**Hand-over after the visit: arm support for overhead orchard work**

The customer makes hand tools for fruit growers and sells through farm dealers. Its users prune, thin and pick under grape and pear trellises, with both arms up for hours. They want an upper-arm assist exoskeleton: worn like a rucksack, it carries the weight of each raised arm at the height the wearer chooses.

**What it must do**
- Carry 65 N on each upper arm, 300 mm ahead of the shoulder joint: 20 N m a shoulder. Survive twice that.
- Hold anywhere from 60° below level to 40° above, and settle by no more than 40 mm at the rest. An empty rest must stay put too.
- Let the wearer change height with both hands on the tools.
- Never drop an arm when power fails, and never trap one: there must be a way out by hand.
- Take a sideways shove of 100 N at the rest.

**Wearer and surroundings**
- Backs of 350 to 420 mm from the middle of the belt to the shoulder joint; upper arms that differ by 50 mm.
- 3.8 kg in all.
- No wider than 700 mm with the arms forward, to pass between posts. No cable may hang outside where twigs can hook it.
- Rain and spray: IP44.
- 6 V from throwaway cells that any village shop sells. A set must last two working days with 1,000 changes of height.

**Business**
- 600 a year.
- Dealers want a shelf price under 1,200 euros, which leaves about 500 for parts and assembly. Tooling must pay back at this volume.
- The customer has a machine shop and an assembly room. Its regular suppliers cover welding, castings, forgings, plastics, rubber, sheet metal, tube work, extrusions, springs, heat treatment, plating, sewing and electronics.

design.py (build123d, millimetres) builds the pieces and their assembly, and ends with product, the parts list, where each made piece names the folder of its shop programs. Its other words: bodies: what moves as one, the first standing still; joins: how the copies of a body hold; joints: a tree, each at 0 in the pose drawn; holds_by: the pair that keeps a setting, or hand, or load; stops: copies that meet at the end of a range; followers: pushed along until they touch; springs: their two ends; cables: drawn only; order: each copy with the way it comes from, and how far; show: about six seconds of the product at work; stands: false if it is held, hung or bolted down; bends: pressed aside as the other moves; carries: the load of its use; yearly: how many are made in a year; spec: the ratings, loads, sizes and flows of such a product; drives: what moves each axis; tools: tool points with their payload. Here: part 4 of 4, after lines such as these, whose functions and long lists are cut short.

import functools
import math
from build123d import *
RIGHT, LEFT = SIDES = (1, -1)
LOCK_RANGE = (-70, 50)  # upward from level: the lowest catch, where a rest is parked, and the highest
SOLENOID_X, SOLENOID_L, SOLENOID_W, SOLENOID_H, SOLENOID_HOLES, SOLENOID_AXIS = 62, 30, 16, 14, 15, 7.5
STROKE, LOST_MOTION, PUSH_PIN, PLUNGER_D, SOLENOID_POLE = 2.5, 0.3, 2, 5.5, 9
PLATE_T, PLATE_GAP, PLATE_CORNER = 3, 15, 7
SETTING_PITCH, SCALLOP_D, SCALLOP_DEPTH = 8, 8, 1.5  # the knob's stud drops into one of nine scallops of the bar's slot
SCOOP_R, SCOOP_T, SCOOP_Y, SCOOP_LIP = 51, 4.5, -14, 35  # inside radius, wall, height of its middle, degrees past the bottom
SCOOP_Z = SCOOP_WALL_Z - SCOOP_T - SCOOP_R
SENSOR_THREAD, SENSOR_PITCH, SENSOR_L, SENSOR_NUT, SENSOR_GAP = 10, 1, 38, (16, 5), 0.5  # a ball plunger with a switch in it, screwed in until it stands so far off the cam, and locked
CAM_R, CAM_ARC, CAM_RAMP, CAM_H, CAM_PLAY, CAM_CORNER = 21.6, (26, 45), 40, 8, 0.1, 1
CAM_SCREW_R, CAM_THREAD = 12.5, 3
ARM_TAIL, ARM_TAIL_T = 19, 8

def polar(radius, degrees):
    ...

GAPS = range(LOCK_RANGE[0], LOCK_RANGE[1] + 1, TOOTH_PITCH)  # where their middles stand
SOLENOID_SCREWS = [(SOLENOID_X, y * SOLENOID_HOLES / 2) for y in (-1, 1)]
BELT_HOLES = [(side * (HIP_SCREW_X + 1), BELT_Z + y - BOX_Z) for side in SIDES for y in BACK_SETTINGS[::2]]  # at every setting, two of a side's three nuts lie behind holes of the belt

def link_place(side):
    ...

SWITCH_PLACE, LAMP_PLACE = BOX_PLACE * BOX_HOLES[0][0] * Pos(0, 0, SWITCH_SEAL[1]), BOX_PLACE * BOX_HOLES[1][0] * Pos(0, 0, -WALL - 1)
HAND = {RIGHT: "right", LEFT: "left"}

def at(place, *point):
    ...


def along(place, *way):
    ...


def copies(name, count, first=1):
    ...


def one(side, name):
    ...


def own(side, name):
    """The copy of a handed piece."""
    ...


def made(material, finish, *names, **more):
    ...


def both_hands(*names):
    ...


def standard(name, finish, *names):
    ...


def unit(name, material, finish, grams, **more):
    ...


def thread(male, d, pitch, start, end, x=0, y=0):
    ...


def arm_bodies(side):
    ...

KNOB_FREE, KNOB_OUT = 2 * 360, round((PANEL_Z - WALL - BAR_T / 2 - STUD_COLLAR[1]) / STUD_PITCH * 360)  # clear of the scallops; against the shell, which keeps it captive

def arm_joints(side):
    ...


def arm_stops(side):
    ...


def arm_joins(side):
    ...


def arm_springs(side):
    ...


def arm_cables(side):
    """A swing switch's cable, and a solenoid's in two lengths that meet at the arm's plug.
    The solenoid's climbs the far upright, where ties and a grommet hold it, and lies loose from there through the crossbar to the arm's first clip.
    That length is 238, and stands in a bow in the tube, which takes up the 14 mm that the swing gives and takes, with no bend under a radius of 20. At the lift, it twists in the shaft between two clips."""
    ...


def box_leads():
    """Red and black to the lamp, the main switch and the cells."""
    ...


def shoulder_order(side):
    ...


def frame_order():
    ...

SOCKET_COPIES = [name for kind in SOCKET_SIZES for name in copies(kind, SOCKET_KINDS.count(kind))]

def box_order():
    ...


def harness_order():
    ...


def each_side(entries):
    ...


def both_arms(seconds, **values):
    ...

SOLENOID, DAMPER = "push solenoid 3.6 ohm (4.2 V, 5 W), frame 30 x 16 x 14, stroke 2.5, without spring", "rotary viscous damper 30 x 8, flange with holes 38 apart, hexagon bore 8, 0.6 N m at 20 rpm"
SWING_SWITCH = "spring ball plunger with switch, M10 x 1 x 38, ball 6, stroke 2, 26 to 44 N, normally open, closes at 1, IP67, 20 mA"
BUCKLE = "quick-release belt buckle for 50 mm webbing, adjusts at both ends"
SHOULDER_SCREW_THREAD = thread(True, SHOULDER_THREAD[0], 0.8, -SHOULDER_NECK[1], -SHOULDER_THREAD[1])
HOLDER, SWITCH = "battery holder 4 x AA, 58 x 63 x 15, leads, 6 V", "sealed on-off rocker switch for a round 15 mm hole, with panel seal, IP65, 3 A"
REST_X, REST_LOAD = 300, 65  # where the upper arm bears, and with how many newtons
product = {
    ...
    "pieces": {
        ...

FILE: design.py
        **made("case-hardening steel 16MnCr5", "nickel", "Swing cam", threads=[{**thread(False, CAM_THREAD, 0.5, 0, 0), "from": [CAM_SCREW_R, ARM_TAIL_T / 2, 0], "to": [CAM_SCREW_R, round(polar(CAM_R, CAM_ARC[1]).Y, 1), 0]}]),  # greased
        **made("spring steel", "zinc steel", *both_hands("return spring")),
        **made("stainless steel 304", "stainless steel", "Pawl spring"),
        **made("FR4", "green board", "Control board"),
        **made("foam", "black fabric", "Back pad", "Hip pad"),  # foam faced with mesh
        **made("foam", "light grey foam", "Scoop pad"),
        **made("foam", "black rubber", "Box gasket", "Lid gasket"),  # closed-cell EPDM, self-adhesive on one face
        **made("fabric", "black fabric", "Hip belt", "Belt webbing", "Strap loop", *both_hands("side strap", "shoulder strap")),  # the belt and the shoulder straps are quilted from several layers
        # Screws that go into metal have a nylon locking patch. The solenoid's frame takes 2 mm of screw. The hollow lift shaft's nut is tightened to 8 N m.
        **standard("ISO7380 M4x10", "stainless steel", "Block screw", "Arm cover screw", "Spacer screw", "Strap screw", "Clip screw"),
        **standard("ISO7380 M4x8", "stainless steel", "Belt screw"),
        **standard("ISO7380 M4x12", "stainless steel", "Foot screw"),
        **standard("ISO7380 M5x10", "stainless steel", "Back plate screw", "Crossbar screw"),
        **standard("ISO4762 M4x8", "blackened steel", "Swing stop screw"),
        **standard("ISO4762 M5x20", "blackened steel", "Upright screw"),
        **standard("ISO10642 M4x12", "stainless steel", "Scoop screw"),
        **standard("ISO7045 M3x5", "zinc steel", "Solenoid screw", "Tray screw"),
        **standard("ISO7045 M3x6", "stainless steel", "Damper screw", "Lid screw"),
        **standard("ISO7045 M3x8", "stainless steel", "Nose screw", "Box screw"),
        **standard("ISO7045 M3x16", "stainless steel", "Cam screw"),
        **standard("TAPPING 2.9x9.5", "stainless steel", "Tail screw", "Shell screw", "Board screw", "Holder screw", "Cable cover screw"),
        **standard("ISO7040 M5", "zinc steel", "Bar nut"),
        **standard("ISO7040 M8", "zinc steel", "Shaft nut"),
        **standard("ISO7089 M5", "zinc steel", "Bar washer"),
        **standard("ISO7089 M8", "zinc steel", "Shaft washer"),
        **standard("CLINCH M3", "zinc steel", "Box nut"),
        **standard("CLINCH M4", "zinc steel", "Belt nut", "Strap nut"),
        **standard("INSERT M3x5", "brass", "Lid insert"),
        **standard("DIN6799 8", "stainless steel", "Swing pin clip"),
        **standard("ISO4035 M10x1", "stainless steel", "Switch nut"),
        **standard("CELL AA", "dark grey paint", "Cell"),
        **standard("LED 5", "green plastic", "Lamp"),
        "Spacer": unit("aluminium spacer, 7 across flats, 15 long, tapped M4 at both ends", "aluminium", "aluminium", 1.3, threads=[thread(False, 4, 0.7, z, PLATE_GAP / 2) for z in (0, PLATE_GAP)]),
        "Swing bush": unit("flanged plain bush 10 x 12 x 10, flange 18, plastic", "filled pa6 with solid lubricant", "dark grey plastic", 0.7),
        "Lift bush": unit("flanged plain bush 16 x 18 x 12, flange 24, plastic", "filled pa6 with solid lubricant", "dark grey plastic", 1.2),
        "Outer lift bush": unit("flanged plain bush 16 x 18 x 9, flange 24, plastic", "filled pa6 with solid lubricant", "dark grey plastic", 1),
        "Drum bush": unit("flanged plain bush 13 x 15 x 6, flange 22, plastic", "filled pa6 with solid lubricant", "dark grey plastic", 0.6),
        "Drum circlip": unit("shaft circlip DIN 471 8 x 0.8, groove 7.6 x 0.9", "spring steel", "blackened steel", 0.24, flexible=True),
        "Pawl bush": unit("plain bush 8 x 10 x 7, plastic", "filled pa6 with solid lubricant", "dark grey plastic", 0.3),
        "Stop pin": unit("hardened stainless dowel pin ISO 8734 C1, 6 m6 x 22", "hardened stainless steel 420", "stainless steel", 4.8),
        "Pawl pin": unit("hardened stainless dowel pin ISO 8734 C1, 8 m6 x 20", "hardened stainless steel 420", "stainless steel", 7.8),
        "Bar bolt": unit("shoulder screw 6 x 20, M5, ISO 7379, 12.9", "alloy steel 12.9", "blackened steel", 8.2, threads=[SHOULDER_SCREW_THREAD]),
        "Spring post": unit("shoulder screw 6 x 16, M5, ISO 7379, 12.9", "alloy steel 12.9", "blackened steel", 7.3, threads=[SHOULDER_SCREW_THREAD]),
        "Damper case": unit(DAMPER, "pbt, glass-filled, with silicone oil", "black plastic", 8),
        "Damper rotor": unit(DAMPER, "zinc", "zinc", 6),
        "Cable clip": unit("nylon P-clip 3 mm, 10 wide, M4, black", "pa6", "black plastic", 0.5, flexible=True),
        "Stop sleeve": unit("polyurethane rubber sleeve 5.5 x 10 x 7, 90 Shore A", "polyurethane rubber", "black rubber", 0.4),
        "Arm plug": unit("sealed, keyed wire-to-wire plug and socket, 2 poles at 2.0, 3 A", "pbt", "white plastic", 1),
        **dict.fromkeys(("Belt washer", "Strap washer"), unit("large or penny washer ISO7093 M4, 12 x 1, zinc steel", "mild steel", "zinc steel", 0.8)),
        "Knob": unit("star knob 25, DIN 6336, steel bush with a blind bore 5 and a cross hole 2", "pa6, glass-filled", "black plastic", 5.8),
        "Knob pin": unit("slotted spring pin ISO 8752 2 x 10, heavy duty", "stainless spring steel", "stainless steel", 0.2),
        "Solenoid frame": unit(SOLENOID, "steel and copper", "zinc steel", 26, threads=[thread(False, 3, 0.5, -SOLENOID_AXIS, 3 - SOLENOID_AXIS, 0, y) for _, y in SOLENOID_SCREWS]),
        "Solenoid plunger": unit(SOLENOID, "steel", "nickel", 5),
        "Swing switch": unit(SWING_SWITCH, "steel, nickel plated", "nickel", 14, threads=[thread(True, SENSOR_THREAD, SENSOR_PITCH, SENSOR_L, 0)]),
        "Switch ball": unit(SWING_SWITCH, "hardened stainless steel 420", "stainless steel", 0.9),
        "Crossbar grommet": unit("rubber grommet for a 5 mm hole, 5 x 3, 1.5 mm panel", "rubber", "black rubber", 0.2),
        "Lead grommet": unit("rubber grommet for a 5 mm hole, 5 x 3, 2 mm panel", "rubber", "black rubber", 0.2),
        "Shaft liner": unit("silicone sleeving 4 x 5, cut to length", "silicone", "white rubber", 0.5),
        "Cable tie": unit("cable tie 3.6 x 140, nylon, 180 N", "pa66", "black plastic", 0.7, flexible=True),
        "Ladder lock": unit("ladder lock 25 mm, acetal, black", "pom", "black plastic", 3),
        "Buckle socket": unit(BUCKLE, "pom", "black plastic", 12.2),
        "Buckle plug": unit(BUCKLE, "pom", "black plastic", 10.8),
        "Cell holder": unit(HOLDER, "pp", "black plastic", 12),
        "Cell contact": unit(HOLDER, "spring steel, nickel plated", "nickel", 0.3, flexible=True),
        "Main switch": unit(SWITCH, "pa6", "black plastic", 2.5),
        "Switch rocker": unit(SWITCH, "pc", "black plastic", 0.6),
        "Switch seal": unit(SWITCH, "silicone", "black rubber", 0.1),
        "Board socket": unit("JST PH socket with keyed plug, 2 poles, 2 A", "pa66", "white plastic", 0.3),
        "Solenoid socket": unit("JST PH socket with keyed plug, 3 poles, 2 A", "pa66", "white plastic", 0.4),
        "Supply socket": unit("JST XH socket with keyed plug, 2 poles, 3 A", "pa66", "white plastic", 0.5),
        "Switch socket": unit("JST XH socket with keyed plug, 3 poles, 3 A", "pa66", "white plastic", 0.7),
    },
    "bodies": {"frame": ["Waist plate-1"], **arm_bodies(RIGHT), **arm_bodies(LEFT), "rocker": ["Switch rocker-1"]},
    "joins": [
        *each_side(arm_joins),
        *[[nut, "Waist plate-1", "press"] for nut in copies("Box nut", 4) + copies("Belt nut", len(BELT_HOLES))],
        *[[nut, "Back plate-1", "press"] for nut in copies("Strap nut", 4)],
        *[[insert, "Waist box-1", "press"] for insert in copies("Lid insert", 2)],  # knurled, and set in hot
        *[[socket, "Control board-1", "solder"] for socket in SOCKET_COPIES],
        ["Main switch-1", "Waist box-1", "snap"], ["Lead grommet-1", "Waist box-1", "snap"], ["Lamp-1", "Waist box-1", "glue"],
        ["Box gasket-1", "Waist plate-1", "glue"], ["Lid gasket-1", "Waist box-1", "glue"],
        ["Back pad-1", "Back plate-1", "glue"],  # hook-and-loop tape, so that it peels off the screws behind it
    ],
    "joints": [*each_side(arm_joints), {"name": "main switch", "type": "hinge", "on": "frame", "moves": "rocker", "at": at(SWITCH_PLACE, 0, 0, 0), "axis": along(SWITCH_PLACE, -1, 0, 0), "range": [0, 20], "holds_by": ["Switch rocker-1", "Main switch-1"]}],
    "stops": each_side(arm_stops),
    "followers": [{"joint": f"{HAND[side]} {joint}", "between": [one(side, a), one(side, b)], "toward": -1} for side in SIDES for joint, a, b in (("pawl", "Pawl", "Solenoid plunger"), ("switch", "Switch ball", "Swing cam"))],
    "springs": each_side(arm_springs),
    "bends": [[strap, own(side, "scoop")] for side in SIDES for strap in (one(side, "Strap loop"), own(side, "shoulder strap"))],
    # The wearer moves swing and lift; the solenoids only switch the locks.
    "drives": [{"joint": f"{HAND[side]} solenoid", "by": [one(side, "Solenoid frame"), one(side, "Solenoid plunger")], "rated": 2.5, "peak": 8, "speed": 100} for side in SIDES],
    "tools": [{"on": own(side, "scoop"), "at": at(link_place(side), REST_X, SCOOP_Y - SCOOP_R, side * SCOOP_Z), "payload_kg": REST_LOAD / 10} for side in SIDES],
    # 6 V: four AA cells, through a 1.5 A resettable fuse, the main switch and a polarity guard to two low-side switches with flyback diodes and shunts, which regulate each coil's current: up to 1.2 A to pull a solenoid in, one at a time, and 0.6 A to hold it.
    # 3.3 V: regulator on the board, 15 mA, for the controller, the lamp, which it switches, and the two swing switches' inputs, each with a 1k pull-up and a filter. The main switch cuts both rails.
    # Each solenoid hangs on one switch and each swing switch on one input, by a two-core cable of 0.14 mm2, fine-stranded, with a polyurethane jacket. The plugs' contacts go into their housings after the cables are threaded.
    # The lock is applied by its spring: flat cells, a broken lead or a pulled plug leave it locked, and the button frees it.
    # A swing switch closes as the elbow is pushed out over its cam, at 22 degrees. The solenoid then pushes, for 3 s at most, and the pawl opens as the wearer eases the arm and the load on its nose changes sides; it is too weak to drop a loaded arm.
    # The pawl takes 0.7 N to start and 0.9 N to hold. On cells worn to 1.1 V each the coil still gets 0.86 A, 1.3 N; held, it gives 2.1 N whatever the cells. Under 1.15 V a cell the lamp blinks.
    # The shunt shows the dip in the current as the plunger goes home; from then it is held until the elbow comes in, or for 5 s. One release takes about 1.5 A s, a set of cells some 3,000. The program is left out
    "cables": [*each_side(arm_cables), *box_leads()],
    "order": [*frame_order(), *each_side(shoulder_order), *box_order(), *harness_order()],
    "show": [
        {"move": {"main switch": 20}, "seconds": 0.3}, {"light": True, "seconds": 0.2},
        both_arms(0.6, swing=30), both_arms(0.1, solenoid=STROKE), both_arms(1, lift=LOCK_RANGE[0]), both_arms(0.4, swing=10), both_arms(0.2, solenoid=0),
        both_arms(0.4, swing=30), both_arms(0.1, solenoid=STROKE), both_arms(1.4, lift=GAPS[-2]), both_arms(0.6, swing=0), both_arms(0.1, solenoid=0),
        both_arms(0.5, knob=KNOB_FREE), both_arms(0.6, length=3 * SETTING_PITCH), both_arms(0.4, knob=0),
    ],
    "carries": [{"on": [one(side, "Scoop pad")], "newtons": REST_LOAD} for side in SIDES],
    "stands": False,
    "spec": {"grams": 3800, "volts": 6, "ip": 44, "loads": [{"joint": f"{HAND[side]} lift", "newton_metres": 20} for side in SIDES]},
}
